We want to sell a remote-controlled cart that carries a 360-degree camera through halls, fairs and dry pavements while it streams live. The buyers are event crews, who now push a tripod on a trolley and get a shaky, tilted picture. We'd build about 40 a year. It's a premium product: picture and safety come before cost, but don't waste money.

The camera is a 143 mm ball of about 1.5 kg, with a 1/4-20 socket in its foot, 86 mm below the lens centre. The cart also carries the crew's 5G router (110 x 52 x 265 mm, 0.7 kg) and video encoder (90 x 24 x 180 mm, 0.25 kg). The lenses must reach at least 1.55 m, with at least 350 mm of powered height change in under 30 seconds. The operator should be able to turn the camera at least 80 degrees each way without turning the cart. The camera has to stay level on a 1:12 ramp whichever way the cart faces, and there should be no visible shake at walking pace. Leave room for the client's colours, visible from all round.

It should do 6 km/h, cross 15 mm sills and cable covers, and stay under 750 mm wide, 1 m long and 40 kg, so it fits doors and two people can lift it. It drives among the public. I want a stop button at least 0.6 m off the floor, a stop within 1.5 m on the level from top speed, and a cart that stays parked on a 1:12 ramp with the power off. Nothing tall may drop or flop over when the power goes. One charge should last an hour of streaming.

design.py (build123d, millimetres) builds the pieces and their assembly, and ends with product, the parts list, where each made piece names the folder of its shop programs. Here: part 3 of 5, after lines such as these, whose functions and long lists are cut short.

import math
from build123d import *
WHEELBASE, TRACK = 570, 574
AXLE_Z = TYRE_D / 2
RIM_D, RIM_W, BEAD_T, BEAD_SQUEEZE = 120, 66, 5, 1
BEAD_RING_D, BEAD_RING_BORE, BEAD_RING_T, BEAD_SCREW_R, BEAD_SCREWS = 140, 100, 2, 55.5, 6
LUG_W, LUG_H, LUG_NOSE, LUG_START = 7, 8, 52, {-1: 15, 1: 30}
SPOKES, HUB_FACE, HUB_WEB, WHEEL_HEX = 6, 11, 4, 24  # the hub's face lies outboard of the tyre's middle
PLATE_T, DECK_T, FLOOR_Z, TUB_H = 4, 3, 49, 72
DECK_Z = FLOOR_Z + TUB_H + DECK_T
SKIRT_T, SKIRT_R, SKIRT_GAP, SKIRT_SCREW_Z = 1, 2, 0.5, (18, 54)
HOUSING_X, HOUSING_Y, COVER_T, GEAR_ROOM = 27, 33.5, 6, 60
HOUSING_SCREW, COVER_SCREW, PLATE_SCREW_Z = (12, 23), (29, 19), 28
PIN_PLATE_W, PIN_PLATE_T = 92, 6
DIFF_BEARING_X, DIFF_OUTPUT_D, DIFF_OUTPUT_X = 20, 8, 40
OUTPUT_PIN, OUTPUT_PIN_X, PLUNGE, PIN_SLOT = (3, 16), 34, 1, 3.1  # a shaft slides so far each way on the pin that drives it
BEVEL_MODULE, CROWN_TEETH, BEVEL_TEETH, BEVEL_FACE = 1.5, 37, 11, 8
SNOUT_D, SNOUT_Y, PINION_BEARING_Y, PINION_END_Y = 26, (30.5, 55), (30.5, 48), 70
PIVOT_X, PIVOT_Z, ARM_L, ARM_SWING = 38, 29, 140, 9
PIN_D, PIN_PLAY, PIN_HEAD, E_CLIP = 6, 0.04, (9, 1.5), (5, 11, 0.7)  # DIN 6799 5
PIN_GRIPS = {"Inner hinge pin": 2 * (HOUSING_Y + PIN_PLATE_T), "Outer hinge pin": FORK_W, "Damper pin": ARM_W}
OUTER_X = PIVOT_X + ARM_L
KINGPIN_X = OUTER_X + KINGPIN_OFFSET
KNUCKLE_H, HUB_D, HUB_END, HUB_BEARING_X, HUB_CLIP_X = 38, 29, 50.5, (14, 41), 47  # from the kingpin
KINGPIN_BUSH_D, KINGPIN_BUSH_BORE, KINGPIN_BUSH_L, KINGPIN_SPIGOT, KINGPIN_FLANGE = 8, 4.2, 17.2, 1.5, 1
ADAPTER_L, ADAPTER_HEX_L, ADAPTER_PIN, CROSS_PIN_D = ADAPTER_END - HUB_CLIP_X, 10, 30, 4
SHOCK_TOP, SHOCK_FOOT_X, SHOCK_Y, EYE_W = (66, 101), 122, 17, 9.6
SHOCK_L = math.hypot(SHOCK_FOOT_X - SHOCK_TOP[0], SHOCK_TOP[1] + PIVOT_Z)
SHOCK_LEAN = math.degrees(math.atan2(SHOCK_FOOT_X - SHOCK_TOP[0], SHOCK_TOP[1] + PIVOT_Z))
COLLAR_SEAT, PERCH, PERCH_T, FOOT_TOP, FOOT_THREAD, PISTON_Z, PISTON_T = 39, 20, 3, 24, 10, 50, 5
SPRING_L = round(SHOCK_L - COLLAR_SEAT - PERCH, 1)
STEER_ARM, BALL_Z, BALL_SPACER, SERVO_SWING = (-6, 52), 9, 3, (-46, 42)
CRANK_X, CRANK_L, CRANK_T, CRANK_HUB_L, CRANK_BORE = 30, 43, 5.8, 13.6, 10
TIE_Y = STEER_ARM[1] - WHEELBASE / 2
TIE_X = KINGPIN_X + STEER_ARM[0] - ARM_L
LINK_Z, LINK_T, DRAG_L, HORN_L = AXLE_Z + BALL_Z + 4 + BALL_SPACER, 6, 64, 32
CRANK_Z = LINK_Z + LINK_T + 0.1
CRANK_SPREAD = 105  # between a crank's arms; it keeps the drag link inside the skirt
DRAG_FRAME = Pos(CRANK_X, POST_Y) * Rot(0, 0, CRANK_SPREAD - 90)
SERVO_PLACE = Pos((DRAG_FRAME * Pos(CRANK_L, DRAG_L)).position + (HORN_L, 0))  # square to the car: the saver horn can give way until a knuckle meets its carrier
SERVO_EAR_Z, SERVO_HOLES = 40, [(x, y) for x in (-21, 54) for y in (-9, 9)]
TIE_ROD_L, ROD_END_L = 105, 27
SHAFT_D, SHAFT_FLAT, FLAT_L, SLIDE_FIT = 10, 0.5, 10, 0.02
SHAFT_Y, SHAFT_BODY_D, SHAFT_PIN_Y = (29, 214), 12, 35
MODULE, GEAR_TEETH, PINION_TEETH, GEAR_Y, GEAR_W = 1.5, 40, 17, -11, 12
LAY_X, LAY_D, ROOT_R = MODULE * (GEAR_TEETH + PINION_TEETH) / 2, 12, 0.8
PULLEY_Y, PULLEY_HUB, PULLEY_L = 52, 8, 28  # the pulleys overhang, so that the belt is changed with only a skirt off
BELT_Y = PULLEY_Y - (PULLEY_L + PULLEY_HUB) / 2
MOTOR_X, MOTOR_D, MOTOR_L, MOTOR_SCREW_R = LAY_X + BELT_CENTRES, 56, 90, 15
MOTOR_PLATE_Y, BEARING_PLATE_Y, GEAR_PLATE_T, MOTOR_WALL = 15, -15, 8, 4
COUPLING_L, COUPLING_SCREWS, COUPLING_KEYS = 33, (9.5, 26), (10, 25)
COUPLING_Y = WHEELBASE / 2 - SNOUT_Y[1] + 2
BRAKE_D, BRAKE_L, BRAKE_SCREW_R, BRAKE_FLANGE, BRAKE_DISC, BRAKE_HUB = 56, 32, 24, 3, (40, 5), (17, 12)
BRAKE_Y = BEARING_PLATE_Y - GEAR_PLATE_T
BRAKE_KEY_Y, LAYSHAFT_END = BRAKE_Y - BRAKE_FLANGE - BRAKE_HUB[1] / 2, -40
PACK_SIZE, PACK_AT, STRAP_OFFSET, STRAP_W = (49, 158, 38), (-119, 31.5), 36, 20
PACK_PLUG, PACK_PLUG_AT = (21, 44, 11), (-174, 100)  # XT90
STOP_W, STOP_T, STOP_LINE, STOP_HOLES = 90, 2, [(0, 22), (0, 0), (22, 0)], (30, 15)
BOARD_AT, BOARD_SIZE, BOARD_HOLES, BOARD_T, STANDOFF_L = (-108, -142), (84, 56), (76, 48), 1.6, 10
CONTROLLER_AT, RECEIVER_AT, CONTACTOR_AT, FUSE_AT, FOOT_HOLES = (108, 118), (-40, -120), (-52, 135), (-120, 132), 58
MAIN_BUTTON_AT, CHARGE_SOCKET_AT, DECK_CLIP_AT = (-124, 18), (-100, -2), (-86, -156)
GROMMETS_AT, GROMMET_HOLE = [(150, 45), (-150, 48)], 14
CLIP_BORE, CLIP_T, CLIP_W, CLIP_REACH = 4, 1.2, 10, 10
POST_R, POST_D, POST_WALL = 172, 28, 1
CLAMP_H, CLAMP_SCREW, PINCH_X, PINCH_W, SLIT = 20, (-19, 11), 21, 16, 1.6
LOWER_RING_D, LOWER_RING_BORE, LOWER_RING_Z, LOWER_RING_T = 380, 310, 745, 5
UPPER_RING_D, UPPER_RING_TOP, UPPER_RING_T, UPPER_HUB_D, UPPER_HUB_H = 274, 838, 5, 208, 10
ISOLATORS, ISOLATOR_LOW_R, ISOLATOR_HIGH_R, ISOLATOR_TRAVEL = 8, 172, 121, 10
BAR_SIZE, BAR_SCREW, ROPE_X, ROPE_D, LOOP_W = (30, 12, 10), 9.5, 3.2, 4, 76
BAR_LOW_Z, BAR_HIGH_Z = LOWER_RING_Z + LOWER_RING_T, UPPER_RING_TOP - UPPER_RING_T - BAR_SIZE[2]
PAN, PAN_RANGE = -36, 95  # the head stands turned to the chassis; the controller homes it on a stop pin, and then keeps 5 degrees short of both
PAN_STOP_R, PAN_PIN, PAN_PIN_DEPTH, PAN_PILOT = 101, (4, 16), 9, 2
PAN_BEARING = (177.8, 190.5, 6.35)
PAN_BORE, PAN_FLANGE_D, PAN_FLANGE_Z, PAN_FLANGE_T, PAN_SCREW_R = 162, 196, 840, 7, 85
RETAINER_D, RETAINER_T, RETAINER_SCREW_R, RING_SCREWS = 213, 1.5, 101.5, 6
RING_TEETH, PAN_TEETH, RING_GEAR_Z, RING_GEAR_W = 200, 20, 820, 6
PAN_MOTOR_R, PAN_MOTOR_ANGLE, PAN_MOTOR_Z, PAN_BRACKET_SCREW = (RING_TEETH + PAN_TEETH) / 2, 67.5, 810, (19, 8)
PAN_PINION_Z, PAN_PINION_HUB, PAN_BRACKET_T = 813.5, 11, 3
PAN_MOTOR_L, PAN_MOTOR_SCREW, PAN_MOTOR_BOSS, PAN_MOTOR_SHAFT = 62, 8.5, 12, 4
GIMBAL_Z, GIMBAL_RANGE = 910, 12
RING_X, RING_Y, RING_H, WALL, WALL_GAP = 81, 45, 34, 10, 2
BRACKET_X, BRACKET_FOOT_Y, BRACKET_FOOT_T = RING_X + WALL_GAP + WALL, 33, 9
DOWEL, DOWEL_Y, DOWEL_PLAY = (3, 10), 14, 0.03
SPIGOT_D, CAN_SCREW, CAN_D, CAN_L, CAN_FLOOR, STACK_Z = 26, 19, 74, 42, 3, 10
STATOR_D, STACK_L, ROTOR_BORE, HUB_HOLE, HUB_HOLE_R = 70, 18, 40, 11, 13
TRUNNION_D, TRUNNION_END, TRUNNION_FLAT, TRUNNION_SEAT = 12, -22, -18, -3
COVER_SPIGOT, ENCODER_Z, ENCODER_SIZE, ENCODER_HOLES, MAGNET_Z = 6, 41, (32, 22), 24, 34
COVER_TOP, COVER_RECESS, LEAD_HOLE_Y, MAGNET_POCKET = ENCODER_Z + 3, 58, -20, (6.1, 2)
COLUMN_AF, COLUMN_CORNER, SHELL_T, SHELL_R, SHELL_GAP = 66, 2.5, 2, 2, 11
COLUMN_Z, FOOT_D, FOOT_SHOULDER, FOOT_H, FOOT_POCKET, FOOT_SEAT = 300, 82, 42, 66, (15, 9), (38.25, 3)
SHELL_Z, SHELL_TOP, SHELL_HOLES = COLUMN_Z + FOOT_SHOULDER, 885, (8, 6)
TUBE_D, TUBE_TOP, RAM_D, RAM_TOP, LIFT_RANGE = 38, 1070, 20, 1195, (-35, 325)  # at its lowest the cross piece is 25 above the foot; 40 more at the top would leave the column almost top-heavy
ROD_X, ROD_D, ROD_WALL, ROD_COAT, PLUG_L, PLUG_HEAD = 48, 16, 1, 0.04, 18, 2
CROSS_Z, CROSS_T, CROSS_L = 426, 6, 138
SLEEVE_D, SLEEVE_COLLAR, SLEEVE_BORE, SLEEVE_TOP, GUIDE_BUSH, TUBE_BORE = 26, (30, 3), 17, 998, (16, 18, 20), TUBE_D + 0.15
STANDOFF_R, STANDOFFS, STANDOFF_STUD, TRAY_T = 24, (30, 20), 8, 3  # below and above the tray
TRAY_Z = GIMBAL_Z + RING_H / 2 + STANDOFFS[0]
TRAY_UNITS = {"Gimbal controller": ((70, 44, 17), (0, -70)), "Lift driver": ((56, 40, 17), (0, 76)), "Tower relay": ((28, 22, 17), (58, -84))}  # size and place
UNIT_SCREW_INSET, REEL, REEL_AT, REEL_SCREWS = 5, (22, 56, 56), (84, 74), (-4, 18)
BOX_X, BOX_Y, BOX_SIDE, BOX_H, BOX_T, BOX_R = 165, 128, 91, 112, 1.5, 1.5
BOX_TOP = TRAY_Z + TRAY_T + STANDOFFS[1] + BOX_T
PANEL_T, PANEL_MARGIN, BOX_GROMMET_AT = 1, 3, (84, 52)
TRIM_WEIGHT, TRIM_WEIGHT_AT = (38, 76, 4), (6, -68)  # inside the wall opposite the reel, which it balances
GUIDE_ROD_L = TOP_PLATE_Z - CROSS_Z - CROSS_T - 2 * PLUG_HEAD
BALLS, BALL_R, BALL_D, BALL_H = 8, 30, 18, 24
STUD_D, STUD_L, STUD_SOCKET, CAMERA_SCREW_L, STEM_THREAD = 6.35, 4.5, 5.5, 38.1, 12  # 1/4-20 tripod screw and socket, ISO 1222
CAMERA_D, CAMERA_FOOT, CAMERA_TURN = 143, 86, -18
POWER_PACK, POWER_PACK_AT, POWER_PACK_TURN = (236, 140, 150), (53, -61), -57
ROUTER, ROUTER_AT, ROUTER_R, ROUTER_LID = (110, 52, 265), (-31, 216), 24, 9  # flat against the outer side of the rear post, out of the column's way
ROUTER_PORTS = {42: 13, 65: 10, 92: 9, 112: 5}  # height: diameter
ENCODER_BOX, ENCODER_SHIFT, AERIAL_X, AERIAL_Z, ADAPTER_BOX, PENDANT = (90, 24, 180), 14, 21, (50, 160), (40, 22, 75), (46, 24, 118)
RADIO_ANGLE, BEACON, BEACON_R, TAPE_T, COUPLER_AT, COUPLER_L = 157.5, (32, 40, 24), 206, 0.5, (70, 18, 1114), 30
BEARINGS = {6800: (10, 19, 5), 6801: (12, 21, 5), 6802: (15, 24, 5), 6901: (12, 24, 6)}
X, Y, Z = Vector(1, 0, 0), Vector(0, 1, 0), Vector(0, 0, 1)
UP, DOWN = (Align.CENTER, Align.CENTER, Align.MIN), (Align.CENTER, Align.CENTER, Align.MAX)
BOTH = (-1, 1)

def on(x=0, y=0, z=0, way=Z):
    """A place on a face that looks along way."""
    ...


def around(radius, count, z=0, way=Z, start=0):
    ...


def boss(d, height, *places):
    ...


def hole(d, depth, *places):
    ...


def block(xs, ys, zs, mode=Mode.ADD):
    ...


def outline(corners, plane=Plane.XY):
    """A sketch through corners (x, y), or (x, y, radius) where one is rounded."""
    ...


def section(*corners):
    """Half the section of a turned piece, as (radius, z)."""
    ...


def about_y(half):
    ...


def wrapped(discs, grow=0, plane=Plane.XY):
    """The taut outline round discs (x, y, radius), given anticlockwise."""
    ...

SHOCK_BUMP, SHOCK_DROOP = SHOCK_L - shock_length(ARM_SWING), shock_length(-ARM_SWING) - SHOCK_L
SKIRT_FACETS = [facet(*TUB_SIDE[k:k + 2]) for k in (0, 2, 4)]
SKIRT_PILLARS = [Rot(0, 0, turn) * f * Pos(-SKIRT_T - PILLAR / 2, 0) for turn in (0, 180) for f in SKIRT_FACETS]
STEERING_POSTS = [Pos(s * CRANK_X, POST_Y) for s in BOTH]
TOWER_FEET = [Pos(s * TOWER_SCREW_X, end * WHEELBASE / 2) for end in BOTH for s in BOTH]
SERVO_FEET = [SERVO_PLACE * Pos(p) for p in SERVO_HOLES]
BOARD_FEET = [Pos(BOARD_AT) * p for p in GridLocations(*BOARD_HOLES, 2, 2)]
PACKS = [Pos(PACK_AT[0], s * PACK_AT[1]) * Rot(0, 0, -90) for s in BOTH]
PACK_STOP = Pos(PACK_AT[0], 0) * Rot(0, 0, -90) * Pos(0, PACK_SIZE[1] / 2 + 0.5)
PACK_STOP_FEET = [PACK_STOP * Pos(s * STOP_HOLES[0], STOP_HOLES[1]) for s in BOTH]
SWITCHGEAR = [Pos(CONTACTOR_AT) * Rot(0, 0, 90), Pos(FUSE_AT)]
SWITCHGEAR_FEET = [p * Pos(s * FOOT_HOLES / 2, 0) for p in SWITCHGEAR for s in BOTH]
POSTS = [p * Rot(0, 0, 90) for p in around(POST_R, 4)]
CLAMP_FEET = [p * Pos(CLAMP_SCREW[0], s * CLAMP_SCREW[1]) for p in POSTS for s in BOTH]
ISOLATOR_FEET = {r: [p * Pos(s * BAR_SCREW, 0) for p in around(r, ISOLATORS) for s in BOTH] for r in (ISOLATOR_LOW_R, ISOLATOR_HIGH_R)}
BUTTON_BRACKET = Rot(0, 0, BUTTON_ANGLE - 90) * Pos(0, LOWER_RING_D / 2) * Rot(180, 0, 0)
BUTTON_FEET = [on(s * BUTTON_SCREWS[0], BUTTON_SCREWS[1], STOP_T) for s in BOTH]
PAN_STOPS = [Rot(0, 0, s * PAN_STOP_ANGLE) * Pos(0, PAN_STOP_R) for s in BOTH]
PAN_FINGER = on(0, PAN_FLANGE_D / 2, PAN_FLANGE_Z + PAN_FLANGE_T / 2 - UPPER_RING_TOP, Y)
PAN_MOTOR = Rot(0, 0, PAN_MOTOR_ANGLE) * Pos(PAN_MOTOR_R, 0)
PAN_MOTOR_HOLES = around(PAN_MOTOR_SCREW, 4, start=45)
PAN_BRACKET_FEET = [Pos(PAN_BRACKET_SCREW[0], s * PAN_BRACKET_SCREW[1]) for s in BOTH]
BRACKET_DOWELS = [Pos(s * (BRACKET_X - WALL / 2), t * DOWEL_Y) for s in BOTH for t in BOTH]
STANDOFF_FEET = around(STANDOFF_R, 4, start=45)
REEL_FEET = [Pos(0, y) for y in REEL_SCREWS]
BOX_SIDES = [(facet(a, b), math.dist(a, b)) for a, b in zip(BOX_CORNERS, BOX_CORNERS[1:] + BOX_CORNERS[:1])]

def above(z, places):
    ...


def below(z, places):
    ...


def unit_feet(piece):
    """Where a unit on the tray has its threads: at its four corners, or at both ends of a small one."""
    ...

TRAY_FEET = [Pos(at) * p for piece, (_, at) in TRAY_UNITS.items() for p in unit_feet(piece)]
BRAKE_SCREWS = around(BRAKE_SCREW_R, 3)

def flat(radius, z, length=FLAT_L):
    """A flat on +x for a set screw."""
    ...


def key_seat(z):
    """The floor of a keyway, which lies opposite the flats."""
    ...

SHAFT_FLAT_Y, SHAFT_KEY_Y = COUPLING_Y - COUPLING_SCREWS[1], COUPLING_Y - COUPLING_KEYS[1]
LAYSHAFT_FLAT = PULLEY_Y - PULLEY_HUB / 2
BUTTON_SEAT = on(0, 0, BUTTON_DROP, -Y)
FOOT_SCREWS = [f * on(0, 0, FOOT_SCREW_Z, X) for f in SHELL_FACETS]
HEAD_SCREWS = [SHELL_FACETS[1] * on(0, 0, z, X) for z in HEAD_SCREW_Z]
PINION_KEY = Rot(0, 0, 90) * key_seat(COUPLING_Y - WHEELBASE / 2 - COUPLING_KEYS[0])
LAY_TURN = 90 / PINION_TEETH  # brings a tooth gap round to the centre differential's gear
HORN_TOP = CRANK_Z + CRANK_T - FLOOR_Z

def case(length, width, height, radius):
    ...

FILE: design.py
def make_isolator_bar():
    with BuildPart() as bar:
        Box(*BAR_SIZE, align=UP)
        hole(ROPE_D + 1.6, BAR_SIZE[1], *[on(s * ROPE_X, BAR_SIZE[1] / 2, BAR_SIZE[2] / 2, Y) for s in BOTH])
        hole(4, BAR_SIZE[2], *around(BAR_SCREW, 2, BAR_SIZE[2]))
    return bar.part


ROPE_ENDS = [Vector(r, 0, z + BAR_SIZE[2] / 2) for r, z in ((ISOLATOR_LOW_R, BAR_LOW_Z), (ISOLATOR_HIGH_R, BAR_HIGH_Z))]


def make_rope(bulge):
    """One loop through both bars, from the lower one at the origin; its sides bulge outward."""
    up = ROPE_ENDS[1] - ROPE_ENDS[0]
    out = Y.cross(up).normalized()
    with BuildPart() as rope:
        for s in BOTH:
            bar, flank = Y * (s * 0.3 * LOOP_W), Y * (s * LOOP_W / 2) + out * bulge
            with BuildLine():
                FilletPolyline((0, 0, 0), bar, flank + up * 0.28, flank + up * 0.72, bar + up, up, radius=28)
            with BuildSketch(Plane.XZ):
                Circle(ROPE_D / 2)
            sweep()
    return rope.part


def make_pan_motor():
    with BuildPart() as motor:  # its face lies on z = 0
        nose = [(0, -10), (2.05, -10), (2.05, 2), (PAN_MOTOR_BOSS / 2, 2), (PAN_MOTOR_BOSS / 2, 0)]
        revolve(section(*nose, (11, 0), (11, -53.7), (10, -53.7), (10, -PAN_MOTOR_L), (0, -PAN_MOTOR_L)), Axis.Z)
        hole(2.5, 4, *PAN_MOTOR_HOLES)
    return motor.part


def make_pan_shaft():
    with BuildPart() as shaft:
        boss(PAN_MOTOR_SHAFT, 21.9, on(z=-9.9))
        flat(PAN_MOTOR_SHAFT / 2, 8, 8)
    return shaft.part


def make_stator():
    with BuildPart() as stator:
        boss(STATOR_D, STACK_L, on())
        hole(51, STACK_L, on(z=STACK_L))
        with PolarLocations(25.5, 18):
            Box(2.4, 1.2, STACK_L, align=UP, mode=Mode.SUBTRACT)
    return stator.part


def make_windings():
    with BuildPart() as windings:  # the end turns at one side of the stack
        revolve(section((26.8, 0), (33, 0), (33, 5, 1.5), (26.8, 5, 1.5)), Axis.Z)
        with Locations((0, 0, 1.5)), PolarLocations(30, 18):
            Box(9, 1, 5, align=UP, mode=Mode.SUBTRACT)
    return windings.part


def make_rotor():
    with BuildPart() as rotor:
        boss(49.8, STACK_L + 4, on(z=-2))
        hole(ROTOR_BORE, STACK_L + 4, on(z=STACK_L + 2))
        with Locations((0, 0, -2)), PolarLocations(24.9, 20):
            Box(5.4, 0.5, STACK_L + 4, align=UP, mode=Mode.SUBTRACT)
    return rotor.part


def make_magnet():
    with BuildPart() as magnet:
        boss(6, 2.5, on())
    return magnet.part


ACTUATOR_Z = COLUMN_Z + FOOT_H - FOOT_SEAT[1]
ACTUATOR_GLAND = Rot(0, 0, 120) * on(TUBE_D / 2 - 1, 0, 13, X)
RAM_COLLAR = 50  # 10 of its own, and a sleeve of 40 that ends the stroke early
RAM_LOW = TUBE_TOP - LIFT_RANGE[1] - 30 - RAM_COLLAR


def make_actuator():
    with BuildPart() as tube:
        length, r, ram = TUBE_TOP - ACTUATOR_Z, TUBE_D / 2, RAM_D / 2
        floor = RAM_LOW + LIFT_RANGE[0] - ACTUATOR_Z
        inside = [(ram + 0.05, length), (ram + 0.05, length - 30), (ram + 3.05, length - 30), (ram + 3.05, floor), (0, floor)]
        revolve(section((0, 0), (r, 0), (r, length - 1), (r - 1, length), *inside), Axis.Z)
        boss(8, 7, ACTUATOR_GLAND)  # the lead leaves at the motor's end, which passes through no bore
        hole(8, 20, on(way=-Z))
    return tube.part


def make_ram():
    with BuildPart() as ram:
        boss(RAM_D, RAM_TOP - RAM_LOW, on())
        boss(RAM_D + 6, RAM_COLLAR, on())
        hole(8, 20, on(z=RAM_TOP - RAM_LOW))
    return ram.part


def make_damping_ball():
    with BuildPart() as ball:
        with Locations((0, 0, BALL_H / 2)):
            Sphere(BALL_D / 2)
        boss(11, BALL_H, on())
        boss(3, 6, on(way=-Z))
        hole(3, 6, on(z=BALL_H))
    return ball.part


LENSES = around(CAMERA_D / 2 - 4, 6, way=X, start=30)


def make_camera():
    r = CAMERA_D / 2
    with BuildPart() as camera:
        Sphere(r)
        revolve(section((0, -CAMERA_FOOT), (15, -CAMERA_FOOT), (17, 2 - CAMERA_FOOT), (19, 6 - r), (0, 6 - r)), Axis.Z)
        with BuildSketch(Plane.XZ):  # the opening under the carrying handle
            Circle(r - 6)
            with Locations((0, 44)):
                Rectangle(2 * r, r, align=(Align.CENTER, Align.MIN), mode=Mode.INTERSECT)
        extrude(amount=r, both=True, mode=Mode.SUBTRACT)
        hole(34, 8, *[p * Pos(0, 0, 8) for p in LENSES])
        boss(22, 2.5, *LENSES)
        for z in (-36, 36):  # seams of the shell
            edge = math.sqrt(r * r - z * z)
            revolve(section((edge - 1.2, z - 0.4), (edge + 2, z - 0.4), (edge + 2, z + 0.4), (edge - 1.2, z + 0.4)), Axis.Z, mode=Mode.SUBTRACT)
        hole(STUD_D, STUD_SOCKET, on(z=-CAMERA_FOOT, way=-Z))  # 1/4-20 tripod socket
    return camera.part


def make_lens():
    with BuildPart() as lens:
        revolve(section((0, 0), (8, 0), (8, 1.5), (4.5, 4, 6), (0, 4)), Axis.Z)
    return lens.part


def router_port(z):
    return Pos(ROUTER_R - ROUTER[0] / 2, ROUTER_R - ROUTER[1] / 2) * Rot(0, 0, 235) * on(ROUTER_R, 0, z, X)


def make_router():
    length, width, height = ROUTER
    with BuildPart() as router:
        case(*ROUTER, ROUTER_R)
        fillet(router.edges().group_by(Axis.Z)[-1], 5)
        with BuildSketch(Plane.XY.offset(height - ROUTER_LID)):  # the lid's seam
            RectangleRounded(length + 2, width + 2, ROUTER_R + 1)
            RectangleRounded(length - 2, width - 2, ROUTER_R - 1, mode=Mode.SUBTRACT)
        extrude(amount=1.2, mode=Mode.SUBTRACT)
        for z, d in ROUTER_PORTS.items():  # sockets and buttons
            hole(d, 4, router_port(z))
    return router.part


def make_encoder_aerial():
    low, high = AERIAL_Z
    with BuildPart() as aerial:  # folded down from its socket on the encoder's face
        boss(8, high - low, on(0, -5, low))
        boss(7, 5, on(0, 0, high - 6, -Y))
    return aerial.part


def make_beacon():
    length, _, height = BEACON
    with BuildPart() as beacon:
        case(*BEACON, 4)
        block((-length / 2 - 16, 0), (-5, 5), (0, 3))  # foot
        revolve(section((0, height), (14, height), (14, height + 26, 8), (0, height + 26)), Axis.Z)
    return beacon.part


SOCKET = (9, 8, 4)
SOCKETS = {  # of the units on the tray: the side that each is on, and its place along it
    "Gimbal controller": {"supply": (-Y, 25), "command": (-Y, 11), "pitch 2": (-Y, -3), "pitch encoder 2": (-Y, -15), "pan": (-Y, -26), "pitch 1": (Y, 26), "pitch encoder 1": (Y, -26),
                          "roll 1": (X, 4), "roll encoder 1": (X, 14), "roll 2": (-X, 4), "roll encoder 2": (-X, 14), "lift": (-X, -10)},
    "Lift driver": {"supply": (-X, 10), "actuator": (-X, -10)},
    "Tower relay": {"out": (-Y, -6), "in": (-Y, 6), "coil": (Y, 0)},
}


def unit_socket(piece, name):
    (length, width, height), (way, along) = TRAY_UNITS[piece][0], SOCKETS[piece][name]
    return on(way.X * length / 2 or along, way.Y * width / 2 or along, height / 2 + 2, way)


def make_tray_unit(piece):
    with BuildPart() as unit:  # each socket takes a keyed plug
        case(*TRAY_UNITS[piece][0], 2)
        with Locations(*[unit_socket(piece, name) for name in SOCKETS[piece]]):
            Box(*SOCKET, align=DOWN, mode=Mode.SUBTRACT)
        hole(3, 6, *below(0, unit_feet(piece)))
    return unit.part


def make_lead_reel():
    width, length, height = REEL
    with BuildPart() as reel:  # hangs from its top
        extrude(outline(about_y([(length / 2, -height, 26), (length / 2, 0)]), Plane.YZ), width / 2, both=True)
        hole(3, 6, *REEL_FEET)
        hole(9, 6, on(0, BOX_GROMMET_AT[1] - REEL_AT[1]))
    return reel.part


OUTLETS = [on(POWER_PACK[0] / 2 - 2, y, z, X) for y, z in ((22, 100), (32, 126), (-8, 124), (-8, 100))]


def make_power_pack():
    length, _, height = POWER_PACK
    with BuildPart() as pack:
        case(*POWER_PACK, 8)
        chamfer(pack.edges().group_by(Axis.Z)[-1], 3)
        block((length / 2 - 2, length / 2), (-52, 52), (86, height - 10), Mode.SUBTRACT)  # socket panel
        hole(8, 12, *OUTLETS)
        block((length / 2 - 1, length / 2 + 1), (-50, -24), (34, 78), Mode.SUBTRACT)  # charge display
        with Locations((length / 2, 16, 56)), GridLocations(0, 7, 1, 8):  # vents
            Box(4, 3, 40, mode=Mode.SUBTRACT)
    return pack.part


def make_plug(d, length):
    with BuildPart() as plug:
        revolve(section((0, -11), (4, -11), (4, 0), (d / 2, 0), (d / 2, 0.6 * length), (0.3 * d, length), (0, length)), Axis.Z)
    return plug.part


def make_lead_coupler():
    with BuildPart() as coupler:
        revolve(section((0, 0), (3.5, 0), (6, 8), (6, COUPLER_L - 8), (3.5, COUPLER_L), (0, COUPLER_L)), Axis.Z)
    return coupler.part


def make_radio():
    with BuildPart() as radio:
        case(84, 34, 20, 3)
        for x, y, height in ((39, -9, 66), (18, 12, 40)):  # aerials
            boss(7, 10, on(x - 2, y, 20))
            boss(4.5, height, on(x - 2, y, 20))
    return radio.part


def corner_discs(length, width, radius, place=Pos()):
    corners = [place * Pos(s * (length / 2 - radius), t * (width / 2 - radius)) for s, t in ((1, -1), (1, 1), (-1, 1), (-1, -1))]
    return [(c.position.X, c.position.Y, radius) for c in corners]


def make_tape(discs, width):
    with BuildPart() as tape:
        extrude(wrapped(discs, TAPE_T), width)
        extrude(wrapped(discs), width, mode=Mode.SUBTRACT)
    return tape.part


POWER_PACK_PLACE = Pos(POWER_PACK_AT) * Rot(0, 0, POWER_PACK_TURN)
ROUTER_PLACE = Pos(ROUTER_AT)
FRONT_POST, REAR_POST, RIGHT_POST = Pos(0, -POST_R) * Rot(0, 0, PAN), Pos(0, POST_R), Pos(-POST_R, 0) * Rot(0, 0, PAN)
ENCODER_PLACE = Pos(ENCODER_SHIFT, (POST_D + ENCODER_BOX[1]) / 2 - POST_R)  # square to the car, 93 from the column's foot
AERIALS = [ENCODER_PLACE * Pos(s * AERIAL_X - ENCODER_SHIFT, -ENCODER_BOX[1] / 2) for s in BOTH]
ADAPTER_PLACE = FRONT_POST * Pos(3, (POST_D + ADAPTER_BOX[1]) / 2)

PENDANT_PLACE = RIGHT_POST * Pos(-7, -(POST_D + PENDANT[1]) / 2)


def post_disc(place):
    return place.position.X, place.position.Y, POST_D / 2


def make_pack_tape():
    return make_tape([post_disc(FRONT_POST), *corner_discs(*POWER_PACK[:2], 8, POWER_PACK_PLACE)], 48)


def make_encoder_tape():
    aerial = (AERIALS[0] * Pos(0, -5)).position
    return make_tape([post_disc(FRONT_POST), *corner_discs(*ENCODER_BOX[:2], 5, ENCODER_PLACE), (aerial.X, aerial.Y, 4)], 64)


def make_adapter_tape():
    return make_tape([post_disc(FRONT_POST), *corner_discs(*ADAPTER_BOX[:2], 5, ADAPTER_PLACE)], 56)


def make_router_tape():
    discs = corner_discs(*ROUTER[:2], ROUTER_R, ROUTER_PLACE)
    return make_tape([post_disc(REAR_POST), *discs], 38)


def make_pendant_tape():
    discs = corner_discs(*PENDANT[:2], 8, PENDANT_PLACE)
    return make_tape([*discs[2:], discs[0], discs[1], post_disc(RIGHT_POST)], 19)


# ---------------------------------------------------------------- where each copy goes, and in what order

PLACES, BODIES = {}, {"chassis": []}
JOINS, JOINTS, LOOPS, COUPLES, STOPS, SPRINGS, BENDS, TYRES = [], [], [], [], [], [], [], []


def point(frame, x=0, y=0, z=0):
    return [round(v, 4) for v in (frame * Pos(x, y, z)).position]


def heading(frame, way=Z):
    return [round(v, 6) + 0.0 for v in (frame * Pos(way)).position - frame.position]


def upright(x, y, z, way):
    """A place on a level shaft whose flat and set screw look up."""
    return Location(Plane((x, y, z), x_dir=Z, z_dir=way))


def copy(piece, body, place):
    PLACES.setdefault(piece, []).append(place)
    name = f"{piece}-{len(PLACES[piece])}"
    BODIES.setdefault(body, []).append(name)
    return name


def hinge(name, base, frame, way=Z, **more):
    JOINTS.append({"name": name, "type": "hinge", "on": base, "moves": name, "at": point(frame), "axis": heading(frame, way), **more})


def pinned(first, second, frame, way):
    LOOPS.append({"between": [first, second], "at": point(frame), "axis": heading(frame, way)})


class Group:
    """Steps of assembly. A copy comes in from its own +z unless another way is given."""

    def __init__(self, name):
        self.name, self.steps = name, []

    def step(self, names, way, travel, **more):
        self.steps.append({"put": names, **({"from": list(way), "travel": travel} if self.steps and not more else more)})

    def put(self, piece, body, *places, way=None, travel=45, into=None, join="press", **more):
        names, ways = [copy(piece, body, p) for p in places], {}
        for name, place in zip(names, places):
            ways.setdefault(tuple(way or heading(place)), []).append(name)
        for direction, together in ways.items():
            self.step(together, direction, travel, **more)
        JOINS.extend([name, into, join] for name in names if into)
        return names[0] if len(names) == 1 else names

    def unit(self, *parts, way=None, travel=45):
        names = [copy(*part) for part in parts]
        self.step(names, way or heading(parts[0][2]), travel)
        return names

    def bearing(self, size, place, seat, body, turning, way=None, travel=45):
        outer, inner = self.unit((f"Bearing {size} outer ring", body, place), (f"Bearing {size} inner ring", turning, place), way=way, travel=travel)
        if seat:
            JOINS.append([outer, seat, "press"])
        return inner

    def add(self, group, way, travel=60, **more):
        self.steps.append({"group": group.name, "steps": group.steps})
        self.steps.append({"put": [f"@{group.name}"], **(more or {"from": list(way), "travel": travel})})

    def hinge_pin(self, piece, body, middle, side):
        """A headed pin that goes in from that side, and its clip, which is pushed on from outboard."""
        head = middle * on(*side * (PIN_GRIPS[piece] / 2), side)
        pin = self.put(piece, body, head, travel=PIN_GRIPS[piece] + 8)
        self.put("E-clip", body, head * Pos(0, 0, -PIN_GRIPS[piece] - 0.33 - E_CLIP[2]), way=heading(head, X), travel=9, into=pin, join="snap")


UPWARD, DOWNWARD = (0, 0, 1), (0, 0, -1)
AXLES = {"front": Pos(0, -WHEELBASE / 2, AXLE_Z), "rear": Pos(0, WHEELBASE / 2, AXLE_Z) * Rot(0, 0, 180)}
CORNERS = {f"{end} {side}": Pos(AXLES[end].position) * Rot(0, 0, turn) for end in AXLES for side, turn in (("left", 0), ("right", 180))}


def hub_group(name, frame):
    """The knuckle in its carrier, or the rear hub, with the wheel bearings."""
    group, carrier, kingpin = Group(f"{name} hub"), f"{name} carrier", frame * Pos(KINGPIN_X, 0)
    steered = name.startswith("front")
    body = f"{name} knuckle" if steered else carrier
    if steered:
        hub = group.put("Knuckle", body, kingpin * Rot(0 if "left" in name else 180, 0, 0))
    else:
        hub = group.put("Rear hub", body, frame * Pos(OUTER_X, 0))
    seats = [kingpin * on(x, way=X) for x in HUB_BEARING_X]
    group.bearing(6901, seats[0], hub, body, f"{name} wheel")
    group.put("Hub spacer", body, seats[0] * Pos(0, 0, BEARINGS[6901][2]))
    group.put("Hub sleeve", f"{name} wheel", seats[0] * Pos(0, 0, BEARINGS[6901][2]))
    group.bearing(6901, seats[1], hub, body, f"{name} wheel")
    group.put("Circlip", body, kingpin * on(HUB_CLIP_X, way=X))
    if steered:
        group.put("Carrier", carrier, frame * Pos(OUTER_X, 0), way=heading(frame, -X))
        ends = [kingpin * on(z=s * KNUCKLE_H / 2, way=Z * s) for s in BOTH]
        group.put("Kingpin bush", body, *ends)
        group.put("Button screw M4x25", body, *[p * Pos(0, 0, KINGPIN_BUSH_L + KINGPIN_FLANGE) for p in ends])
        hinge(body, carrier, kingpin)
    hinge(f"{name} wheel", body, Location(kingpin.position), X)
    return group


def corner(axle, name, output):
    """Two wishbones, the half-shaft and the hub of one wheel."""
    frame, out = CORNERS[name], heading(CORNERS[name], X)
    outer_side = heading(AXLES[name.split()[0]], -Y)
    side = Y * heading(frame, Y)[1] * outer_side[1]
    inner, outer = frame * Pos(KINGPIN_X - ARM_L, 0), frame * Pos(KINGPIN_X, 0)
    *_, stub = axle.unit(("Inner yoke", f"{name} output", inner), ("Joint cross", f"{name} inner cross", inner), ("Half shaft", f"{name} half shaft", inner),
                         ("Joint cross", f"{name} outer cross", outer), ("Stub axle", f"{name} wheel", outer), way=out, travel=170)
    axle.put("Spring pin 3x16", f"{name} output", frame * Pos(OUTPUT_PIN_X, 0, OUTPUT_PIN[1] / 2), travel=40, into=output)
    hinge(f"{name} inner cross", f"{name} output", inner, Z)
    hinge(f"{name} half shaft", f"{name} inner cross", inner, Y)
    hinge(f"{name} outer cross", f"{name} half shaft", outer, Y)
    for s in BOTH:
        pinned(f"{name} outer cross", f"{name} wheel", outer * Pos(0, 0, s * 7), Z)

    arms = (("Lower arm", f"{name} lower arm", -PIVOT_Z), ("Upper arm", f"{name} upper arm", PIVOT_Z))
    for piece, body, z in arms:
        axle.put(piece, body, frame * Pos(PIVOT_X, 0, z), way=out)
        axle.hinge_pin("Inner hinge pin", "chassis", frame * Pos(PIVOT_X, 0, z), side)
        hinge(body, "chassis", frame * Pos(PIVOT_X, 0, z), -Y, **({"range": [-ARM_SWING, ARM_SWING]} if z < 0 else {}))
    hinge(f"{name} carrier", f"{name} lower arm", frame * Pos(OUTER_X, 0, -PIVOT_Z), Y)
    pinned(f"{name} upper arm", f"{name} carrier", frame * Pos(OUTER_X, 0, PIVOT_Z), Y)

    axle.add(hub_group(name, frame), out, 160)
    for _, body, z in arms:
        axle.hinge_pin("Outer hinge pin", body, frame * Pos(OUTER_X, 0, z), side)
    adapter = axle.put("Wheel adapter", f"{name} wheel", outer * on(HUB_CLIP_X, way=X), travel=90)
    pin = axle.put("Spring pin 4x20", f"{name} wheel", outer * Pos(HUB_CLIP_X + ADAPTER_PIN, 0, 10))
    JOINS.extend([pin, held, "press"] for held in (adapter, stub))


def axle_group(end):
    frame, group, gears, shaft = AXLES[end], Group(f"{end} axle"), f"{end} differential", f"{end} shaft"
    housing = group.put("Axle housing", "chassis", frame)
    width, along = BEARINGS[6802][2], heading(frame, X)
    rings = [group.bearing(6802, frame * on(-DIFF_BEARING_X - width, way=X), housing, "chassis", gears, travel=55)]
    sides = [name for name in CORNERS if name.startswith(end)]
    crown, *outputs = group.unit(("Differential", gears, frame * on(way=X)), *[("Differential output", f"{name} output", CORNERS[name]) for name in sides], travel=70)
    cover = Group(f"{end} axle cover")
    lid = cover.put("Axle cover", "chassis", frame)
    rings.append(cover.bearing(6802, frame * on(DIFF_BEARING_X, way=X), lid, "chassis", gears, way=heading(frame, -X)))
    group.add(cover, along)
    JOINS.extend([ring, crown, "press"] for ring in rings)  # the gear set's journals are k5, and drawn at their nominal size
    group.put("Flat screw M3x12", "chassis", *[frame * on(HOUSING_X, s * COVER_SCREW[0], t * COVER_SCREW[1], X) for s in BOTH for t in BOTH])

    snout, inward = Group(f"{end} pinion"), heading(frame, -Y)
    plate = snout.put("Pinion plate", "chassis", frame)
    seats = [frame * on(0, y, 0, Y) for y in PINION_BEARING_Y]
    rings = [snout.bearing(6800, seats[1], plate, "chassis", shaft, way=inward)]
    snout.put("Pinion spacer", "chassis", seats[0] * Pos(0, 0, BEARINGS[6800][2]), way=inward)
    snout.put("Pinion sleeve", shaft, seats[0] * Pos(0, 0, BEARINGS[6800][2]), way=inward)
    rings.append(snout.bearing(6800, seats[0], plate, "chassis", shaft, way=inward))
    pinion = snout.put("Bevel pinion", shaft, frame * on(way=-Y), travel=60)
    JOINS.extend([ring, pinion, "press"] for ring in rings)
    snout.put("Short key", shaft, frame * on(way=-Y) * PINION_KEY, travel=12)
    group.add(snout, heading(frame, Y))
    group.put("Pin plate", "chassis", frame, way=inward)
    group.put("Button screw M5x16", "chassis", *[frame * on(0, s * (HOUSING_Y + PIN_PLATE_T), t * PLATE_SCREW_Z, Y * s) for s in BOTH for t in BOTH])

    hinge(gears, "chassis", Location(frame.position), X)
    COUPLES.append({"follows": gears, "drive": shaft, "ratio": BEVEL_TEETH / CROWN_TEETH, "between": [crown, pinion], "unit": True})
    for name, output in zip(sides, outputs):
        hinge(f"{name} output", "chassis", Location(frame.position), X)
        COUPLES.append({"follows": f"{name} output", "drive": gears, "ratio": 1, "between": [output, crown], "unit": True})  # in a bend the two outputs part about this mean
        corner(group, name, output)
    return group


def gearbox_group():
    group, front, screw, gears = Group("gearbox"), (0, -1, 0), SHAFT_D / 2 - SHAFT_FLAT + 5, "centre differential"
    centre, lay, motor = upright(0, 0, AXLE_Z, Y), upright(LAY_X, 0, AXLE_Z, Y) * Rot(0, 0, LAY_TURN), upright(MOTOR_X, 0, AXLE_Z, Y)
    journals, shafts = ((6802, centre, gears), (6800, lay, "layshaft")), {f"{end} shaft": upright(0, 0, AXLE_Z, Y * s) for end, s in zip(AXLES, BOTH)}
    plate = group.put("Motor plate", "chassis", Pos(0, MOTOR_PLATE_Y, AXLE_Z))
    rings = [group.bearing(size, frame * Pos(0, 0, MOTOR_PLATE_Y), plate, "chassis", body, way=front) for size, frame, body in journals]
    pinion = group.put("Layshaft", "layshaft", lay, way=front, travel=80)
    gear, *outputs = group.unit(("Centre differential", gears, centre), *[("Centre output", body, frame) for body, frame in shafts.items()], way=front, travel=90)

    wall = Group("bearing plate")
    plate = wall.put("Bearing plate", "chassis", Pos(0, BEARING_PLATE_Y, AXLE_Z))
    rings += [wall.bearing(size, frame * Pos(0, 0, BEARING_PLATE_Y - BEARINGS[size][2]), plate, "chassis", body) for size, frame, body in journals]
    group.add(wall, front, 40)
    JOINS.extend([ring, *held] for ring, held in zip(rings, ((gear, "press"), (pinion, "glue")) * 2))  # the layshaft is a slide fit, with retaining compound

    brake = on(LAY_X, BRAKE_Y, AXLE_Z, -Y)
    group.put("Short key", "layshaft", lay * key_seat(BRAKE_KEY_Y), travel=12)
    group.unit(("Brake", "chassis", brake), ("Brake disc", "layshaft", lay * on(z=BRAKE_Y - BRAKE_FLANGE, way=-Z)), travel=25)
    group.put("Cap screw M3x40", "chassis", *[brake * p for p in above(BRAKE_L, BRAKE_SCREWS)])

    face = on(MOTOR_X, MOTOR_PLATE_Y, AXLE_Z, Y)
    group.unit(("Drive motor", "chassis", face), ("Motor shaft", "motor", motor * Pos(0, 0, MOTOR_PLATE_Y)), way=front, travel=50)
    for piece, z in (("Washer M4", MOTOR_WALL), ("Hexagon screw M4x10", MOTOR_WALL + 0.8)):  # a spanner reaches them behind the belt
        group.put(piece, "chassis", *[face * Pos(0, s * MOTOR_SCREW_R, z) for s in BOTH])
    group.put("Long key", "layshaft", lay * key_seat(BELT_Y), travel=12)
    large = group.put("Large pulley", "layshaft", lay * on(z=PULLEY_Y, way=-Z), way=heading(lay))
    small = group.put("Small pulley", "motor", motor * on(z=PULLEY_Y, way=-Z), way=heading(motor))
    belt = group.put("Belt", "chassis", on(LAY_X, BELT_Y, AXLE_Z, Y), in_place="wound")  # it is endless, and slides on with both pulleys
    group.put("Set screw M5x8", "layshaft", lay * on(screw + 3, 0, LAYSHAFT_FLAT, X))
    group.put("Set screw M4x5", "motor", motor * on(screw - 1, 0, LAYSHAFT_FLAT, X))
    hinge(gears, "chassis", centre)
    hinge("layshaft", "chassis", lay)
    hinge("motor", "chassis", motor)
    COUPLES.append({"follows": "layshaft", "drive": "motor", "between": [large, small], "belt": belt})
    COUPLES.append({"follows": gears, "drive": "layshaft", "ratio": -PINION_TEETH / GEAR_TEETH, "between": [gear, pinion]})

    pinion_screws = {}
    for (body, frame), output in zip(shafts.items(), outputs):
        half, coupling = Group(body), frame * on(z=COUPLING_Y, way=-Z)
        shaft = half.put("Centre shaft", body, frame)
        half.put("Spring pin 3x16", body, frame * on(OUTPUT_PIN[1] / 2, 0, SHAFT_PIN_Y, X), into=shaft)
        half.put("Short key", body, frame * key_seat(SHAFT_KEY_Y), travel=12)
        half.put("Coupling", body, coupling, way=heading(frame))
        half.put("Set screw M5x5", body, coupling * on(screw, 0, COUPLING_SCREWS[1], X))
        group.add(half, heading(frame), 30)
        hinge(body, "chassis", centre)
        COUPLES.append({"follows": body, "drive": gears, "ratio": 1, "between": [output, gear], "unit": True})  # in a bend the two axles part about this mean
        pinion_screws[body] = coupling * on(screw, 0, COUPLING_SCREWS[0], X)
    return group, pinion_screws


def steering(car):
    servo, ball_z = Pos(0, 0, FLOOR_Z) * SERVO_PLACE, AXLE_Z + BALL_Z
    car.put("Steering post", "chassis", *above(FLOOR_Z, STEERING_POSTS))
    car.put("Standoff M4x40", "chassis", *above(FLOOR_Z, SERVO_FEET))
    car.put("Flat screw M4x12", "chassis", *below(FLOOR_Z - PLATE_T, STEERING_POSTS + SERVO_FEET))
    car.unit(("Servo", "chassis", servo), ("Servo output", "steering", servo), travel=70)
    car.put("Button screw M4x10", "chassis", *above(FLOOR_Z + SERVO_EAR_Z + 4, SERVO_FEET))
    hinge("steering", "chassis", servo, range=list(SERVO_SWING))

    links, outer_balls = Group("steering links"), []
    links.put("Cross plate", "cross plate", Pos(0, TIE_Y, LINK_Z))
    for side, s in (("left", 1), ("right", -1)):
        body, rod = f"{side} tie rod", Group(f"{side} tie rod")
        outer, inner = (Pos(s * x, TIE_Y, ball_z) * Rot(0, 0, 90 * (1 - t)) for x, t in ((TIE_X + ARM_L, s), (TIE_X, -s)))
        rod.put("Tie rod", body, outer * on((TIE_ROD_L - ARM_L) / 2, way=X))
        for end, carried_by in ((outer, f"front {side} knuckle"), (inner, "cross plate")):
            rod.put("Thin nut M5", body, end * on(-ROD_END_L, way=-X), way=heading(end, X))
            rod.unit(("Rod end", body, end), ("Rod end ball", carried_by, end), way=heading(end, X))
        links.put("Ball spacer", "cross plate", inner * Pos(0, 0, 4), way=DOWNWARD)
        links.add(rod, DOWNWARD)
        links.put("Button screw M5x25", "cross plate", Pos(s * TIE_X, TIE_Y, LINK_Z + LINK_T))
        links.put("Lock nut M5", "cross plate", inner * on(z=-4, way=-Z))
        JOINTS.append({"name": body, "type": "ball", "on": f"front {side} knuckle", "moves": body, "at": point(outer), "axis": [0, 0, 1]})
        LOOPS.append({"between": [body, "cross plate"], "type": "ball", "at": point(inner)})
        outer_balls.append((f"front {side} knuckle", outer))
    for side, post, turn in zip(("right", "left"), STEERING_POSTS, (-CRANK_SPREAD, 0)):
        links.put("Steering crank", f"{side} crank", Pos(0, 0, CRANK_Z) * post * Rot(0, 0, turn))
        links.put("Shoulder screw 5x6", "cross plate", post * Pos(0, -CRANK_L, LINK_Z + LINK_T))
        hinge(f"{side} crank", "chassis", post)
    hinge("cross plate", "left crank", Pos(CRANK_X, TIE_Y, CRANK_Z))
    pinned("right crank", "cross plate", Pos(-CRANK_X, TIE_Y, CRANK_Z), Z)
    pins = [DRAG_FRAME * Pos(CRANK_L, y, LINK_Z + LINK_T) for y in (0, DRAG_L)]
    links.put("Drag link", "drag link", DRAG_FRAME * Pos(CRANK_L, DRAG_L / 2, LINK_Z), way=DOWNWARD)
    links.put("Shoulder screw 5x6", "drag link", pins[0])
    links.put("Servo horn", "steering", SERVO_PLACE * Pos(0, 0, CRANK_Z))
    links.put("Shoulder screw 5x6", "drag link", pins[1])
    hinge("drag link", "steering", pins[1])
    pinned("drag link", "left crank", pins[0], Z)
    car.add(links, UPWARD)
    car.put("Button screw M4x10", "steering", servo * Pos(0, 0, HORN_TOP))
    for body, ball in outer_balls:
        car.put("Button screw M5x16", body, ball * Pos(0, 0, 4))


def tub_electrics(car):
    car.put("Standoff M3x10", "chassis", *above(FLOOR_Z, BOARD_FEET))
    car.put("Flat screw M3x8", "chassis", *below(FLOOR_Z - PLATE_T, BOARD_FEET))
    car.put("Power board", "chassis", Pos(*BOARD_AT, FLOOR_Z + STANDOFF_L))
    car.put("Button screw M3x6", "chassis", *above(FLOOR_Z + STANDOFF_L + BOARD_T, BOARD_FEET))
    for piece, at in (("Speed controller", CONTROLLER_AT), ("Receiver", RECEIVER_AT)):  # on hook-and-loop tape, not glue
        car.put(piece, "chassis", Pos(*at, FLOOR_Z), travel=80, into="Chassis plate-1", join="glue")
    for piece, place in zip(("Contactor", "Fuse holder"), above(FLOOR_Z, SWITCHGEAR)):
        car.put(piece, "chassis", place, travel=80)
    car.put("Button screw M4x8", "chassis", *above(FLOOR_Z + 4, SWITCHGEAR_FEET))
    car.put("Pack stop", "chassis", Pos(0, 0, FLOOR_Z) * PACK_STOP, way=(-1, 0, 0))
    car.put("Button screw M4x6", "chassis", *above(FLOOR_Z + STOP_T, PACK_STOP_FEET))
    for place in above(FLOOR_Z, PACKS):  # with the right skirt off, each pack is unplugged and slides out between the pillars
        pack = car.put("Traction pack", "chassis", place, travel=80)
        for s in BOTH:
            strap = car.put("Pack strap", "chassis", place * Pos(0, s * STRAP_OFFSET), in_place="threaded")
            JOINS.extend([strap, held, "tie"] for held in (pack, "Chassis plate-1"))  # the strap closes on itself, with no knot
    car.put("Pack plug", "chassis", *[Pos(PACK_PLUG_AT[0], s * PACK_PLUG_AT[1], FLOOR_Z) for s in BOTH], travel=80, into="Chassis plate-1", join="glue")


def skirt_group(name, turn):
    """A skirt with its three pillars, which its screws turn square to it."""
    group, side = Group(f"{name} skirt"), Pos(0, 0, FLOOR_Z) * Rot(0, 0, turn)
    group.put("Skirt", "chassis", side)
    for place in SKIRT_PILLARS[:len(SKIRT_FACETS)]:
        group.put("Pillar", "chassis", side * place, way=heading(side * place, -X))
    group.put("Button screw M4x8", "chassis", *[side * f * on(0, 0, z, X) for f in SKIRT_FACETS for z in SKIRT_SCREW_Z], travel=10)
    return group, heading(side, X)


DECK_CLIP = Pos(*DECK_CLIP_AT, DECK_Z) * Rot(0, 0, 180)


def deck_group():
    group, under = Group("deck"), DECK_Z - DECK_T
    deck = group.put("Deck", "chassis", Pos(0, 0, under))
    group.put("Shock tower", "chassis", *AXLES.values())
    group.put("Flat screw M4x10", "chassis", *below(under, TOWER_FEET))
    clamps = group.put("Post clamp", "chassis", *above(DECK_Z, POSTS))
    group.put("Cap screw M5x30", "chassis", *above(DECK_Z + CLAMP_H, CLAMP_FEET))
    group.put("Lock nut M5", "chassis", *below(under, CLAMP_FEET))
    for piece, at, m in (("Main button", MAIN_BUTTON_AT, 22), ("Charge socket", CHARGE_SOCKET_AT, 12)):
        group.put(piece, "chassis", Pos(*at, DECK_Z))
        group.put(f"Panel nut M{m}", "chassis", on(*at, under, -Z))
    group.put("Grommet", "chassis", *[Pos(*at, DECK_Z) for at in GROMMETS_AT], into=deck, join="snap")
    group.put("Lead clip", "chassis", DECK_CLIP)
    group.put("Button screw M4x6", "chassis", DECK_CLIP * Pos(0, 0, 2 * CLIP_T))
    return group, clamps


def dampers(car, name):
    frame = CORNERS[name]
    for s, which in zip(BOTH, ("first", "second")):
        body, group = f"{name} {which} damper", Group(f"{name} {which} damper")
        top = frame * Pos(SHOCK_TOP[0], s * SHOCK_Y, SHOCK_TOP[1]) * Rot(0, -SHOCK_LEAN, 0)
        seats = [top * Pos(0, 0, -COLLAR_SEAT - z) for z in (0, SPRING_L)]
        tube, rod = group.unit(("Damper", body, top), ("Damper rod", f"{body} rod", top))
        BENDS.append([group.put("Bump rubber", f"{body} rod", seats[1] * Pos(0, 0, FOOT_TOP - PERCH), way=heading(top, -Z), into=rod), tube])
        spring = group.put("Shock spring", body, seats[1], way=heading(top, -Z), travel=95)
        group.put("Shock foot", f"{body} rod", seats[1] * Pos(0, 0, -PERCH), way=heading(top, -Z))
        car.add(group, heading(top), 150)
        hinge(body, "chassis", top, Y)
        JOINTS.append({"name": f"{body} rod", "type": "slide", "on": body, "moves": f"{body} rod", "at": point(top), "axis": heading(top), "range": [-round(SHOCK_DROOP, 2), round(SHOCK_BUMP, 2)]})
        pinned(f"{body} rod", f"{name} lower arm", top * Pos(0, 0, -SHOCK_L), Y)
        SPRINGS.append({"copy": spring, "from": [body, point(seats[0])], "to": [f"{body} rod", point(seats[1])]})
    STOPS.extend({"joint": f"{name} lower arm", "at": s * ARM_SWING, "between": [rod, tube]} for s in BOTH)
    side = Y * heading(frame, Y)[1] * heading(AXLES[name.split()[0]], -Y)[1]
    car.hinge_pin("Damper pin", f"{name} lower arm", frame * Pos(SHOCK_FOOT_X, 0, -PIVOT_Z), side)


def wheel(car, name):
    body, group = f"{name} wheel", Group(f"{name} wheel")
    middle = CORNERS[name] * on(TRACK / 2, way=X)
    group.put("Rim", body, middle)
    TYRES.append([body, *group.unit(("Tyre", body, middle), ("Tyre insert", body, middle), travel=85)])
    for s in BOTH:
        face = middle * Rot(0, 0, LUG_START[s]) * on(z=s * RIM_W / 2, way=Z * s)
        group.put("Bead ring", body, face)
        group.put("Bead screw", body, *[face * p for p in around(BEAD_SCREW_R, BEAD_SCREWS, BEAD_RING_T)])
    car.add(group, heading(middle), 90)
    car.put("Washer M10", body, middle * Pos(0, 0, HUB_FACE + HUB_WEB))
    car.put("Wheel nut", body, middle * Pos(0, 0, HUB_FACE + HUB_WEB + 2))


def pinch_screws(car, clamps, places, posts):
    car.put("Cap screw M4x16", "chassis", *[p * on(PINCH_X + 1, PINCH_W / 2, CLAMP_H / 2, Y) for p in places], travel=20)
    JOINS.extend([clamp, post, "clamp"] for clamp, post in zip(clamps, posts))


def pan_group():
    group, top, turned = Group("pan bearing"), Pos(0, 0, UPPER_RING_TOP), Rot(0, 0, PAN)
    ring, proud = group.put("Upper ring", "isolator", top), Pos(0, 0, PAN_PIN[1] - PAN_PIN_DEPTH)
    stops = group.put("Spring pin 4x16", "isolator", *[top * p * proud for p in PAN_STOPS], into=ring)
    group.bearing("KA070", top * Pos(0, 0, -PAN_BEARING[2]), None, "isolator", "pan")  # a push fit, held by the retainer and the ring gear
    group.put("Bearing retainer", "isolator", top)
    group.put("Button screw M3x8", "isolator", *[top * p for p in around(RETAINER_SCREW_R, RING_SCREWS, RETAINER_T, start=15)])
    table = Group("pan ring")
    flange = table.put("Pan ring", "pan", top * turned)
    finger = table.put("Spring pin 4x16", "pan", top * turned * PAN_FINGER * proud, into=flange)
    table.put("Dowel", "pan", *[turned * p for p in above(PAN_FLANGE_Z + PAN_FLANGE_T - DOWEL[1] / 2, BRACKET_DOWELS)], into=flange)
    group.add(table, UPWARD)
    gear = group.put("Ring gear", "pan", Pos(0, 0, RING_GEAR_Z) * turned, way=DOWNWARD)
    group.put("Cap screw M3x16", "pan", *[turned * p for p in around(PAN_SCREW_R, RING_SCREWS, RING_GEAR_Z, -Z)])

    drive, face = Group("pan drive"), Pos(0, 0, PAN_MOTOR_Z) * PAN_MOTOR
    drive.put("Pan bracket", "isolator", face)
    drive.unit(("Pan motor", "isolator", face), ("Pan shaft", "pan motor", face * Rot(0, 0, 180)), way=DOWNWARD)
    drive.put("Pan screw M2.5x6", "isolator", *[face * p for p in above(PAN_BRACKET_T, PAN_MOTOR_HOLES)])
    hub = Pos(0, 0, PAN_PINION_Z) * PAN_MOTOR * Rot(0, 0, 180)
    pinion = drive.put("Pan pinion", "pan motor", hub)
    drive.put("Set screw M3x4", "pan motor", hub * on(2 - SHAFT_FLAT + 4, 0, (RING_GEAR_Z - 0.5 - PAN_PINION_Z) / 2, X))
    group.add(drive, DOWNWARD)
    group.put("Flat screw M4x12", "isolator", *[top * PAN_MOTOR * p for p in PAN_BRACKET_FEET])
    hinge("pan", "isolator", top, range=[-PAN_RANGE - PAN, PAN_RANGE - PAN])
    STOPS.extend({"joint": "pan", "at": s * PAN_RANGE - PAN, "between": [finger, stop]} for s, stop in zip(BOTH, stops))
    hinge("pan motor", "isolator", face)
    COUPLES.append({"follows": "pan motor", "drive": "pan", "ratio": -RING_TEETH / PAN_TEETH, "between": [pinion, gear]})
    return group


BUTTON_PLACE = Pos(0, 0, LOWER_RING_Z) * BUTTON_BRACKET


def lower_ring_group():
    group = Group("lower ring")
    group.put("Lower ring", "chassis", Pos(0, 0, LOWER_RING_Z))
    for k in range(ISOLATORS):
        turn = Rot(0, 0, k * 360 / ISOLATORS)
        ropes = [(piece, "chassis", turn * Pos(ROPE_ENDS[0] + X * (s * ROPE_X))) for piece, s in (("Inner rope", -1), ("Outer rope", 1))]
        names = group.unit(("Isolator bar", "chassis", turn * Pos(ISOLATOR_LOW_R, 0, BAR_LOW_Z)), ("Isolator bar", "isolator", turn * Pos(ISOLATOR_HIGH_R, 0, BAR_HIGH_Z)), *ropes, travel=100)
        for name, (_, _, place) in zip(names[2:], ropes):
            SPRINGS.append({"copy": name, "from": ["chassis", point(place)], "to": ["isolator", point(place, *(ROPE_ENDS[1] - ROPE_ENDS[0]))]})
    group.put("Flat screw M4x12", "chassis", *below(LOWER_RING_Z, ISOLATOR_FEET[ISOLATOR_LOW_R]))
    clamps = group.put("Post clamp", "chassis", *above(LOWER_RING_Z - CLAMP_H, POSTS), way=DOWNWARD)
    group.put("Cap screw M5x25", "chassis", *below(LOWER_RING_Z - CLAMP_H, CLAMP_FEET))
    group.put("Stop bracket", "chassis", BUTTON_PLACE)
    group.put("Button screw M4x8", "chassis", *[BUTTON_PLACE * p for p in BUTTON_FEET])
    group.put("Stop button", "chassis", BUTTON_PLACE * BUTTON_SEAT)
    group.put("Panel nut M16", "chassis", BUTTON_PLACE * BUTTON_SEAT * on(z=-STOP_T, way=-Z))
    JOINTS.append({"name": "isolator", "type": "slide", "on": "chassis", "moves": "isolator", "at": [0, 0, BAR_HIGH_Z], "axis": [0, 0, 1], "range": [-ISOLATOR_TRAVEL, ISOLATOR_TRAVEL]})
    return group, clamps


GIMBAL = Pos(0, 0, GIMBAL_Z) * Rot(0, 0, PAN)
GIMBAL_HALVES, GIMBAL_MOTORS = [GIMBAL, GIMBAL * Rot(0, 0, 180)], {}


def gimbal_motor(group, seat, base, axis):
    """A can with its bearing, the rotor on its hub, the stator, and the cover with the encoder."""
    motors = GIMBAL_MOTORS.setdefault(axis, [])
    name = f"{axis} motor {len(motors) + 1}"
    shaft, can = upright(*seat.position, Vector(heading(seat))), Group(f"{name} can")
    shell = can.put("Motor can", base, seat)
    inner = can.bearing(6801, seat * Pos(0, 0, TRUNNION_SEAT - BEARINGS[6801][2]), shell, base, axis, travel=55)
    group.add(can, heading(seat), 20)
    group.put("Flat screw M4x12", base, *[seat * p for p in around(CAN_SCREW, 2, CAN_FLOOR)], travel=55)
    rotor, stack = Group(f"{name} rotor"), seat * Pos(0, 0, STACK_Z)
    hub = rotor.put("Rotor hub", axis, shaft)
    ring = rotor.put("Rotor", axis, stack, into=hub, join="glue")
    rotor.put("Encoder magnet", axis, seat * Pos(0, 0, MAGNET_Z), into=hub, join="glue")
    group.add(rotor, heading(seat), 70)
    stator, *_ = group.unit(("Stator", base, stack), ("Windings", base, stack * Pos(0, 0, STACK_L)), ("Windings", base, stack * Rot(180, 0, 0)))
    JOINS.extend([[stator, shell, "glue"], [inner, hub, "glue"]])
    cover, board = Group(f"{name} cover"), seat * on(z=ENCODER_Z, way=-Z) * Rot(0, 0, 180)
    lid = cover.put("Motor cover", base, seat)
    cover.put("Grommet", base, seat * Pos(0, LEAD_HOLE_Y, COVER_TOP), into=lid, join="snap")
    cover.put("Encoder board", base, board)
    cover.put("Pan screw M2.5x4", base, *[board * p for p in around(ENCODER_HOLES / 2, 2, BOARD_T)])
    group.add(cover, heading(seat), 20)
    group.put("Button screw M3x8", base, *[seat * p for p in around(CAN_D / 2, 2, CAN_L - COVER_SPIGOT / 2 - 0.5, X)], travel=12)
    motors.append([stator, ring])

def column_group():
    group, column, screw = Group("column"), Rot(0, 0, PAN), TRUNNION_D / 2 - SHAFT_FLAT + 8
    head = group.put("Column head", "gimbal pitch", GIMBAL)
    for s in BOTH:
        sleeve, low = Group(f"guide sleeve {(s + 3) // 2}"), GIMBAL * Pos(s * ROD_X, 0, -RING_H / 2)
        tube = sleeve.put("Guide sleeve", "gimbal pitch", low)
        sleeve.put("Guide bush", "gimbal pitch", column * Pos(s * ROD_X, 0, SLEEVE_TOP - GUIDE_BUSH[2]), into=tube)  # sold oversize for a bore of H7, and drawn as fitted
        sleeve.put("Guide bush", "gimbal pitch", low, way=DOWNWARD, into=tube)
        group.add(sleeve, UPWARD)
        JOINS.append([tube, head, "glue"])
    shells = [column * Rot(0, 0, turn) for turn in (0, 180)]
    for shell in shells:
        group.put("Column shell", "gimbal pitch", shell * Pos(0, 0, SHELL_Z), way=heading(shell, -Y))
    group.put("Button screw M4x10", "gimbal pitch", *[shell * p for shell in shells for p in HEAD_SCREWS])
    group.put("Roll ring", "gimbal roll", GIMBAL, travel=120)
    for half in GIMBAL_HALVES:
        gimbal_motor(group, half * on(0, RING_Y, 0, Y), "gimbal roll", "gimbal pitch")
    group.put("Set screw M4x8", "gimbal pitch", *[GIMBAL * Pos(0, s * (COLUMN_AF - WALL) / 2, screw) for s in BOTH])
    for k, half in enumerate(GIMBAL_HALVES, 1):
        side, seat = Group(f"roll bracket {k}"), half * on(BRACKET_X, way=X)
        side.put("Roll bracket", "pan", half * Pos(BRACKET_X, 0))
        gimbal_motor(side, seat, "pan", "gimbal roll")
        group.add(side, heading(seat), 30)
    group.put("Set screw M4x8", "gimbal roll", *[GIMBAL * Pos(s * (RING_X - WALL / 2), 0, screw) for s in BOTH])
    hinge("gimbal roll", "pan", GIMBAL, X, range=[-GIMBAL_RANGE, GIMBAL_RANGE])
    hinge("gimbal pitch", "gimbal roll", GIMBAL, Y, range=[-GIMBAL_RANGE, GIMBAL_RANGE])

    rods = [column * p for p in around(ROD_X, 2)]
    for k, place in enumerate(above(CROSS_Z + CROSS_T + PLUG_HEAD, rods), 1):
        guide = Group(f"guide rod {k}")
        tube = guide.put("Guide rod", "lift", place)
        guide.put("Rod plug", "lift", place * on(way=-Z), place * Pos(0, 0, GUIDE_ROD_L), into=tube, join="glue")
        group.add(guide, UPWARD, 580)
    group.put("Cross piece", "lift", column * Pos(0, 0, CROSS_Z), way=DOWNWARD)
    group.put("Flat screw M6x20", "lift", *below(CROSS_Z, rods))
    lift = Group("actuator")
    lift.put("Column foot", "gimbal pitch", column * Pos(0, 0, COLUMN_Z))
    tube, ram = lift.unit(("Actuator", "gimbal pitch", column * Pos(0, 0, ACTUATOR_Z)), ("Ram", "lift", column * Pos(0, 0, RAM_LOW)))
    lift.put("Cap screw M8x70", "gimbal pitch", on(z=COLUMN_Z + FOOT_POCKET[1], way=-Z), travel=85)
    group.add(lift, DOWNWARD, 900)
    group.put("Button screw M4x10", "gimbal pitch", *[shell * p for shell in shells for p in FOOT_SCREWS])
    JOINTS.append({"name": "lift", "type": "slide", "on": "gimbal pitch", "moves": "lift", "at": [0, 0, TUBE_TOP], "axis": [0, 0, 1], "range": list(LIFT_RANGE)})
    STOPS.extend({"joint": "lift", "at": end, "between": [ram, tube]} for end in LIFT_RANGE)
    return group


TRAY_PLACE = Pos(0, 0, TRAY_Z) * Rot(0, 0, PAN)


def tray(car):
    """The tower's controllers, which are plugged up in the open before the sign box goes over them."""
    feet, group, body = [Rot(0, 0, PAN) * p for p in STANDOFF_FEET], Group("tray"), "gimbal pitch"
    car.put(f"Stud standoff M4x{STANDOFFS[0]}", body, *above(TRAY_Z - STANDOFFS[0], feet))
    group.put("Tray", body, TRAY_PLACE)
    for piece, (_, at) in TRAY_UNITS.items():
        group.put(piece, body, TRAY_PLACE * Pos(*at, TRAY_T))
    group.put("Button screw M3x8", body, *[TRAY_PLACE * p for p in below(0, TRAY_FEET)])
    group.put("Lead reel", body, TRAY_PLACE * Pos(REEL_AT), way=DOWNWARD)
    group.put("Button screw M3x8", body, *[TRAY_PLACE * Pos(REEL_AT) * p for p in above(TRAY_T, REEL_FEET)])
    car.add(group, UPWARD, 320)
    car.put(f"Stud standoff M4x{STANDOFFS[1]}", body, *above(TRAY_Z + TRAY_T, feet))


def sign_box_group():
    group, top = Group("sign box"), Pos(0, 0, BOX_TOP) * Rot(0, 0, PAN)
    box = group.put("Sign box", "gimbal pitch", top)
    for (side, _), piece in zip(BOX_SIDES, ("White panel", "Blue panel", "Red panel") * 2):
        group.put(piece, "gimbal pitch", top * side * on(0, 0, -BOX_H / 2, X), into=box, join="glue")
    wall = top * BOX_SIDES[-2][0] * on(-BOX_T, *TRIM_WEIGHT_AT, -X)
    group.put("Trim weight", "gimbal pitch", wall, into=box, join="glue")
    group.put("Box grommet", "gimbal pitch", top * Pos(BOX_GROMMET_AT), into=box, join="snap")
    return group
